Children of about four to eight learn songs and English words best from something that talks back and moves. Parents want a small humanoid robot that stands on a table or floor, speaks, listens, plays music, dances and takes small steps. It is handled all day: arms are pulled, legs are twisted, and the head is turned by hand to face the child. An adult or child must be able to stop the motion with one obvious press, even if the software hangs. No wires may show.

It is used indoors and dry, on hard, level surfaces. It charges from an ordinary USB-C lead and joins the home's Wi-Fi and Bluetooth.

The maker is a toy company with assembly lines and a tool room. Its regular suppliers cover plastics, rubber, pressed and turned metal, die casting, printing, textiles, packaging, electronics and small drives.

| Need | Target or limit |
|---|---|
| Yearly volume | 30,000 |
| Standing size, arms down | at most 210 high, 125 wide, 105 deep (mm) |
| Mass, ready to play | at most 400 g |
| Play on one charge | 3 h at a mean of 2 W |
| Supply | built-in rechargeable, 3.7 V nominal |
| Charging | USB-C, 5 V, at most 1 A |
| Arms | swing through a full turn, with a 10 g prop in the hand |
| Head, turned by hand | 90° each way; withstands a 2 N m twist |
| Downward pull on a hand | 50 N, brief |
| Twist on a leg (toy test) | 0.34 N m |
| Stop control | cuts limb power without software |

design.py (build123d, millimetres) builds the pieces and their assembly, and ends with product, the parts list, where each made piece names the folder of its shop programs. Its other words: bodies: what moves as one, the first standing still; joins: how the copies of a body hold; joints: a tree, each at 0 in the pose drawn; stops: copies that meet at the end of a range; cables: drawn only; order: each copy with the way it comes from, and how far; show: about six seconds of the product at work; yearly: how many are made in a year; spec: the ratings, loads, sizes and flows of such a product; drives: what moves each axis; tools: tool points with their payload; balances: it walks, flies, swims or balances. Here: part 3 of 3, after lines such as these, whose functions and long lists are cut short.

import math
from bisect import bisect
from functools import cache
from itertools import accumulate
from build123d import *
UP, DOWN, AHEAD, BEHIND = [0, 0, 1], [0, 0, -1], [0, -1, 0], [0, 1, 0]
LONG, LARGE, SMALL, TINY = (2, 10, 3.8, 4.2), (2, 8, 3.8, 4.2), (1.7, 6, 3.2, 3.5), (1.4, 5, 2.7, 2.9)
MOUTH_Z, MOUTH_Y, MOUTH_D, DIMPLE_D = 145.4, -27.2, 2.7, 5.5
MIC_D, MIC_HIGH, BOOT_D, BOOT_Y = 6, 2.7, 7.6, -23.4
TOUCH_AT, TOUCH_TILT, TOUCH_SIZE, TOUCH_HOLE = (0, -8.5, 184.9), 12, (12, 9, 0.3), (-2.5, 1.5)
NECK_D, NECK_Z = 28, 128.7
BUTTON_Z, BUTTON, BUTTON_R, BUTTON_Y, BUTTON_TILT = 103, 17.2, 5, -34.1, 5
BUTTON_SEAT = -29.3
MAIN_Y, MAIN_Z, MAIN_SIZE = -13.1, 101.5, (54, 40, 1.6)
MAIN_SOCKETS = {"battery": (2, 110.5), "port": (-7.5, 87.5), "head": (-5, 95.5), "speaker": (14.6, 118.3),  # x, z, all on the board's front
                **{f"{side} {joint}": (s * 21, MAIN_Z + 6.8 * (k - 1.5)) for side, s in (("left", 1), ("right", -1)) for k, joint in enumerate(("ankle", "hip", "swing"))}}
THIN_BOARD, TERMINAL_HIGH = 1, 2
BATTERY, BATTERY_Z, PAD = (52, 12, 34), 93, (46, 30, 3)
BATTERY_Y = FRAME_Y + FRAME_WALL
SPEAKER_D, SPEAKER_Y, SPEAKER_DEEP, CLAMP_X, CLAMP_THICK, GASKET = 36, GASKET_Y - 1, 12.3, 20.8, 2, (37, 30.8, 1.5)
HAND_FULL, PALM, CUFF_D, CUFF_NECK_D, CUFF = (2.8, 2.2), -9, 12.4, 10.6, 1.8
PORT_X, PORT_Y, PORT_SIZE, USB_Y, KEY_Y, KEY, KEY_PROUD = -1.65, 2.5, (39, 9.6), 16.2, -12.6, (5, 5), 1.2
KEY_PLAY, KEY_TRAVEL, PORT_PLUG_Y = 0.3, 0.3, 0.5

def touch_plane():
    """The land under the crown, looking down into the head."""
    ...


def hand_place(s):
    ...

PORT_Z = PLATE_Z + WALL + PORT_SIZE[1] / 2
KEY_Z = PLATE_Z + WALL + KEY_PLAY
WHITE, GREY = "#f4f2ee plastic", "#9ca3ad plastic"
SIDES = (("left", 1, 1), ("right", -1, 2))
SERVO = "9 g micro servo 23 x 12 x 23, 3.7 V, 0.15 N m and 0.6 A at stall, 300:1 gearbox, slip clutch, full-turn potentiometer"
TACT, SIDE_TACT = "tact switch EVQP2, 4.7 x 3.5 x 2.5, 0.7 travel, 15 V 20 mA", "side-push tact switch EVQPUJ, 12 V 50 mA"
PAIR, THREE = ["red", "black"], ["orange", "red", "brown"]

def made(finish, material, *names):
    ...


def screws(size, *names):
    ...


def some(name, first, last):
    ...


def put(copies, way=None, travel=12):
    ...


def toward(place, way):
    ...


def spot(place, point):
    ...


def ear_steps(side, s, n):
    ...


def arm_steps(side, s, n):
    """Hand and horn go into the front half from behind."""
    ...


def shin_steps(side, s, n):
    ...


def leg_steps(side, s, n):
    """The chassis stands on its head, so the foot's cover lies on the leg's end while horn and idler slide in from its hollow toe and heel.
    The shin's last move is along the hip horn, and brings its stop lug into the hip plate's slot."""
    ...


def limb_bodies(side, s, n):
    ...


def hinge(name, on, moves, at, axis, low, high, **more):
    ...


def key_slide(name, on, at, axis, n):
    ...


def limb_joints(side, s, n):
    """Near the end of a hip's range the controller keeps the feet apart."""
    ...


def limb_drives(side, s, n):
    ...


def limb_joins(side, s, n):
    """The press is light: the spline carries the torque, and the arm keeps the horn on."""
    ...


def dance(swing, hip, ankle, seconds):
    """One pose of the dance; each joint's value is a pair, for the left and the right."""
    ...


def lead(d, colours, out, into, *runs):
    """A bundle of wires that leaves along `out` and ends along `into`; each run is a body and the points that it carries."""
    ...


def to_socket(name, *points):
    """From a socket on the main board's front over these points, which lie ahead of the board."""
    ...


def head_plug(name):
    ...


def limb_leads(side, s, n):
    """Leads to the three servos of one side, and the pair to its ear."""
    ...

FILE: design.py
# Rails
#   VBUS    USB-C socket on the port board, 5 V 1 A, behind a resettable fuse and a TVS; feeds the charger (0.8 A, watched by the cell's thermistor)
#   VBAT    the protected 4C cell (8.4 A), 3.7 V, on two wires and two 4.5 A contacts a pole, behind a 6 A resettable fuse
#           at the worst 3.6 (servos) + 0.4 (amplifier) + 0.25 (head) = 4.25 A, and 4.9 A with the 3.3 V rail's converter
#   +3V3    a 1 A converter that steps up or down, behind a 1.1 A resettable fuse of its own at the cell's socket; the cell's 0.1 ohm leaves it 2.9 V at the worst
#           from 3.4 V, where it takes 0.5 x 3.3 / (0.9 x 2.9) = 0.63 A, and the controller starts no dance on less; the power key switches it through a toggle chip, without the controller, and the rails below go with it
#   VSERVO  VBAT through a shunt and a P-channel switch that ramps up in 1.5 ms, at 1 A; 6 x 0.6 = 3.6 A with all six servos stalled, which the controller reads and times out
#           the chest button (stop) clears a latch that cuts this rail, without the controller
#   VHEAD   VBAT through a load switch, 0.25 A; eye LEDs, and a 2.7 V regulator for microphone amplifier and touch chip
# Loads
#   six servos, each with its own driver and potentiometer: PWM from the controller, three wires and a 1 A plug each, 0.6 A at stall
#   speaker: class D amplifier, a pair through the rear torso
#   eye LEDs, microphone, crown plate and ear keys: head board, eight wires through the neck
#   charging socket and power key: port board, five wires
CELL_X, CELL_Z = MAIN_SOCKETS["battery"]
CABLES = [
    *lead(1.1, ["red", "black", "white", "black", "red"], UP, DOWN,
          ("torso", (24, BATTERY_Y + 5, BATTERY_Z + BATTERY[2] / 2), (22.6, 12.2, 115), (15, 11.6, 118.6), (6.6, 11.4, 121), (1.4, 6.6, 122.7), (1.2, -1, 122.7), (1.4, -8, 122.8),
           (CELL_X, MAIN_Y + 0.6, 123.1), (CELL_X, MAIN_Y - 2.6, 120), (CELL_X, MAIN_Y - 1.6, CELL_Z + 4.5))),
    *lead(0.7, ["red", "red", "white", "black", "black"], AHEAD, (1, 0, 0),
          ("torso", *to_socket("port", (-9, 84.4)), (-11, -17, 78), (-10.4, -13.4, 71.6), (-8.6, -7, 70), (-8.4, -1, 70.4), (PORT_X - THIN_BOARD - TERMINAL_HIGH, PORT_PLUG_Y, PORT_Z + 0.6))),
    *lead(0.8, PAIR, AHEAD, BEHIND, ("torso", *to_socket("speaker", (12.6, 120.4)), (9.6, -15, 122.9), (4, -8.6, 124.6), (-1.6, -1, 123), (-1.9, 7, 122.4),
                                     (-11, 10.6, 120.6), (-21, 11, 119), (-22.6, 13.4, 114.6), (-16, 15.4, 113.4), (-6, 16.4, 113.6), (0, 22, 113), (0, 28, 112.6), (0, SPEAKER_Y - 3.6, 111.5))),
    *lead(0.6, [*PAIR, "black", "white", "green", "blue", "yellow", "orange"], AHEAD, AHEAD,
          ("torso", *to_socket("head", (-7, 99)), (-9.6, -17.6, 108), (-9.4, -16.6, 118.6), (-7, -13, 123), (-4.6, -7.6, 124.6), (-2, -4, 129)),
          ("head", (0, 3, 136), (0, 17, 147), (0, 21, 160), (0, 12, 164), (0, 3, 154), head_plug("neck"))),
    *lead(0.6, PAIR, BEHIND, AHEAD, ("head", head_plug("microphone"), (13.4, -2.4, 152.4), (10, -5, 145.4), (4, -12, 143.8), (0, BOOT_Y + 1 + MIC_HIGH, MOUTH_Z))),
    *lead(0.6, ["yellow"], BEHIND, toward(touch_plane(), DOWN), ("head", head_plug("crown"), (6, -2.8, 176.4), (2, -4, 180.4), spot(touch_plane(), (0, TOUCH_HOLE[0], TOUCH_SIZE[2])))),
    *[cable for side in SIDES for cable in limb_leads(*side)],
]

product = {
    "name": "Dancing educational humanoid toy robot",
    "yearly": 30000,
    "pieces": {
        **made(WHITE, "ABS", "Front torso", "Rear torso", "Chest panel", "Face shell", "Rear head shell", "Left front arm", "Left rear arm", "Right front arm",
               "Right rear arm", "Front leg", "Rear leg", "Foot cover"),
        **made(GREY, "ABS", "Chest trim", "Chest button", "Hip plate", "Power key", "Backpack", "Ear bezel", "Ear button", "Left front hand", "Left rear hand", "Right front hand",
               "Right rear hand", "Sole"),
        **made("dark grey plastic", "ABS", "Servo frame", "Battery tray", "Speaker clamp", "Light baffle"),
        **made(WHITE, "acetal (POM)", "Shoulder horn", "Hip horn", "Ankle horn", "Ankle idler"),
        **made("#aeb2e0 plastic", "PC", "Left eye ring", "Right eye ring"),
        **made("#101014 plastic", "PC", "Left eye lens", "Right eye lens"),
        **made("black rubber", "silicone", "Mic boot"),
        **made("black foam", "foam", "Battery pad", "Speaker gasket"),
        **made("copper", "copper", "Touch plate"),
        **made("green plastic", "FR4", "Main board", "Head board", "Ear board", "Port board"),
        "Servo case": {"bought": SERVO, "finish": "#2b4fa8 plastic", "material": "ABS", "grams": 9.5},
        "Servo output": {"bought": SERVO, "finish": "white plastic", "material": "acetal (POM)", "grams": 0.5},
        "Battery": {"bought": "lithium polymer battery 123450, 3.7 V 2.1 Ah 4C, with 8 A protection board, thermistor and six-way Pico-Lock plug", "finish": "aluminium", "grams": 42},
        "Speaker": {"bought": "speaker 36 mm, 4 ohm 3 W, with lead and plug", "finish": "blackened steel", "grams": 20},
        "Microphone": {"bought": "electret microphone 6 x 2.7, 3 V, with lead and plug", "finish": "black plastic", "grams": 0.3},
        "Tact switch": {"bought": TACT, "finish": "stainless steel", "grams": 0.1},
        "Tact plunger": {"bought": TACT, "finish": "brass", "grams": 0.02},
        "Power switch": {"bought": SIDE_TACT, "finish": "stainless steel", "grams": 0.1},
        "Power plunger": {"bought": SIDE_TACT, "finish": "black plastic", "grams": 0.01},
        "Neck ring": {"bought": "ORING 24x1"},
        **screws(LONG, "Torso"),
        **screws(LARGE, "Head", "Frame", "Tray", "Backpack", "Sole"),
        **screws(SMALL, "Panel", "Main board", "Head board", "Clamp", "Cap", "Arm", "Hip", "Thigh"),
        **screws(TINY, "Shin", "Hand"),
    },
    "bodies": {
        "torso": ["Front torso-1"],
        "head": ["Face shell-1", "Rear head shell-1", "Left eye ring-1", "Right eye ring-1", "Left eye lens-1", "Right eye lens-1", "Light baffle-1", "Head board-1", "Mic boot-1",
                 "Microphone-1", "Touch plate-1", "Neck ring-1", *some("Ear bezel", 1, 2), *some("Ear board", 1, 2), *some("Tact switch", 2, 3), *some("Head screw", 1, 4),
                 *some("Head board screw", 1, 3)],
        "chest button": ["Chest button-1", "Tact plunger-1"],
        "power key": ["Power key-1", "Power plunger-1"],
        **{name: copies for side in SIDES for name, copies in limb_bodies(*side).items()},
    },
    "joins": [["Touch plate-1", "Face shell-1", "glue"], ["Mic boot-1", "Face shell-1", "press"], ["Microphone-1", "Mic boot-1", "press"], ["Battery pad-1", "Battery-1", "glue"],
              ["Speaker gasket-1", "Backpack-1", "glue"], ["Battery-1", "Battery tray-1", "glue"],  # all four glued joins are double-sided tape
              ["Tact switch-1", "Main board-1", "solder"], ["Power switch-1", "Port board-1", "solder"], *[join for side in SIDES for join in limb_joins(*side)]],
    "joints": [hinge("neck", "torso", "head", (0, 0, NECK_Z), UP, -90, 90, holds_by=["Neck ring-1", "Front torso-1"]),
               key_slide("chest button", "torso", (0, BUTTON_SEAT, BUTTON_Z), BEHIND, 1), key_slide("power key", "torso", (0, KEY_Y, KEY_Z), UP, 0),
               *[joint for side in SIDES for joint in limb_joints(*side)]],
    "stops": [{"joint": "neck", "at": at, "between": ["Face shell-1", "Rear torso-1"]} for at in (-90, 90)],
    "drives": [drive for side in SIDES for drive in limb_drives(*side)],
    "tools": [{"on": f"{side.title()} front hand-1", "at": spot(hand_place(s), (0, -1, PALM - 5)), "payload_kg": 0.01} for side, s, n in SIDES],
    "balances": True,  # it walks by rocking from foot to foot, with no balance sensor
    "cables": CABLES,
    # A tester holds each servo at its centre while its horn goes on; what is left, half a tooth at most, is stored as an offset.
    # All leads are plugged into the main board's open front, the battery's last, just before the front torso closes the body.
    "order": [
        *[ear_steps(*side) for side in SIDES],
        *[{"group": f"{side} eye", "steps": [put(f"{side.title()} eye ring-1"), put(f"{side.title()} eye lens-1", AHEAD)]} for side, s, n in SIDES],
        {"group": "head", "steps": [
            put("Face shell-1"), put("Touch plate-1", toward(touch_plane(), (0, -1, 0.3)), 25), put("@left eye", BEHIND, 32), put("@right eye", BEHIND, 32),
            put("Mic boot-1", BEHIND, 30), put("Microphone-1", BEHIND, 30), put("Light baffle-1", BEHIND, 25), put("Head board-1", BEHIND, 20),
            put(some("Head board screw", 1, 3), BEHIND, 22), put("@left ear", BEHIND, 16), put("@right ear", BEHIND, 16), put("Rear head shell-1", BEHIND, 20),
            put(some("Head screw", 1, 4), BEHIND, 30), put("Neck ring-1", DOWN, 6)]},  # the ring is stretched over flange and lug
        *[step for side in SIDES for step in (*arm_steps(*side), shin_steps(*side))],
        {"group": "port", "steps": [put("Port board-1"), put(["Power switch-1", "Power plunger-1"], (1, 0, 0))]},
        {"group": "belly", "steps": [put("Hip plate-1"), put("Power key-1", UP), put("@port", UP), put(some("Hip horn", 1, 2), UP, 20)]},
        {"group": "controller", "steps": [put("Main board-1"), put(["Tact switch-1", "Tact plunger-1"], AHEAD)]},
        {"group": "chassis", "steps": [
            put("Servo frame-1"), *[put([f"Servo case-{n}", f"Servo output-{n}"], BEHIND, 15) for n in range(1, 5)], put("Battery tray-1", BEHIND),
            put(some("Tray screw", 1, 3), BEHIND, 16), put("Battery-1", BEHIND), put("Battery pad-1", BEHIND), put("@belly", DOWN),
            *[step for side in SIDES for step in leg_steps(*side)], *[put(f"@{side} arm", (s, 0, 0)) for side, s, n in SIDES],
            put("@controller", AHEAD), put(some("Main board screw", 1, 4), AHEAD)]},
        {"group": "chest", "steps": [put("Chest panel-1"), put("Chest button-1", BEHIND, 16), put("Chest trim-1", BEHIND)]},
        {"group": "front", "steps": [put("Front torso-1"), put("@chest", AHEAD, 25), put(some("Panel screw", 1, 4), BEHIND, 30)]},
        {"group": "back", "steps": [
            put("Backpack-1"), put("Speaker gasket-1", AHEAD, 40), put("Speaker-1", AHEAD, 40), put("Speaker clamp-1", AHEAD, 30), put(some("Clamp screw", 1, 2), AHEAD, 30),
            put("Rear torso-1", AHEAD, 25), put(some("Backpack screw", 1, 4), AHEAD, 30)]},
        put("@back"), put("@chassis", AHEAD, 45), put(some("Frame screw", 1, 4), AHEAD, 30), put("@head", AHEAD, 40), put("@front", AHEAD, 40), put(some("Torso screw", 1, 4), BEHIND, 28),
    ],
    "show": [{"light": True, "seconds": 0.3},
             dance((80, -40), (18, -18), (20, -14), 1.1),
             dance((-40, 80), (-18, 18), (-14, 20), 1.2),
             dance((90, 90), (15, 15), (0, 0), 1),
             {"move": {"neck": 45}, "seconds": 0.5}, {"move": {"neck": -45}, "seconds": 0.7}, {"move": {"neck": 0}, "seconds": 0.4},
             dance((160, 160), (0, 0), (18, 18), 1),
             dance((0, 0), (0, 0), (0, 0), 1)],
    # The loads are estimates of a child's brief twist and pull.
    "spec": {"grams": 348, "size": [111, 94, 188], "volts": 3.7, "watts": 2, "run_hours": 3,
             "loads": [{"joint": "neck", "newton_metres": 2}, *[{"on": f"{side.title()} front hand-1", "newtons": 50, "way": DOWN} for side, s, n in SIDES]]},
}
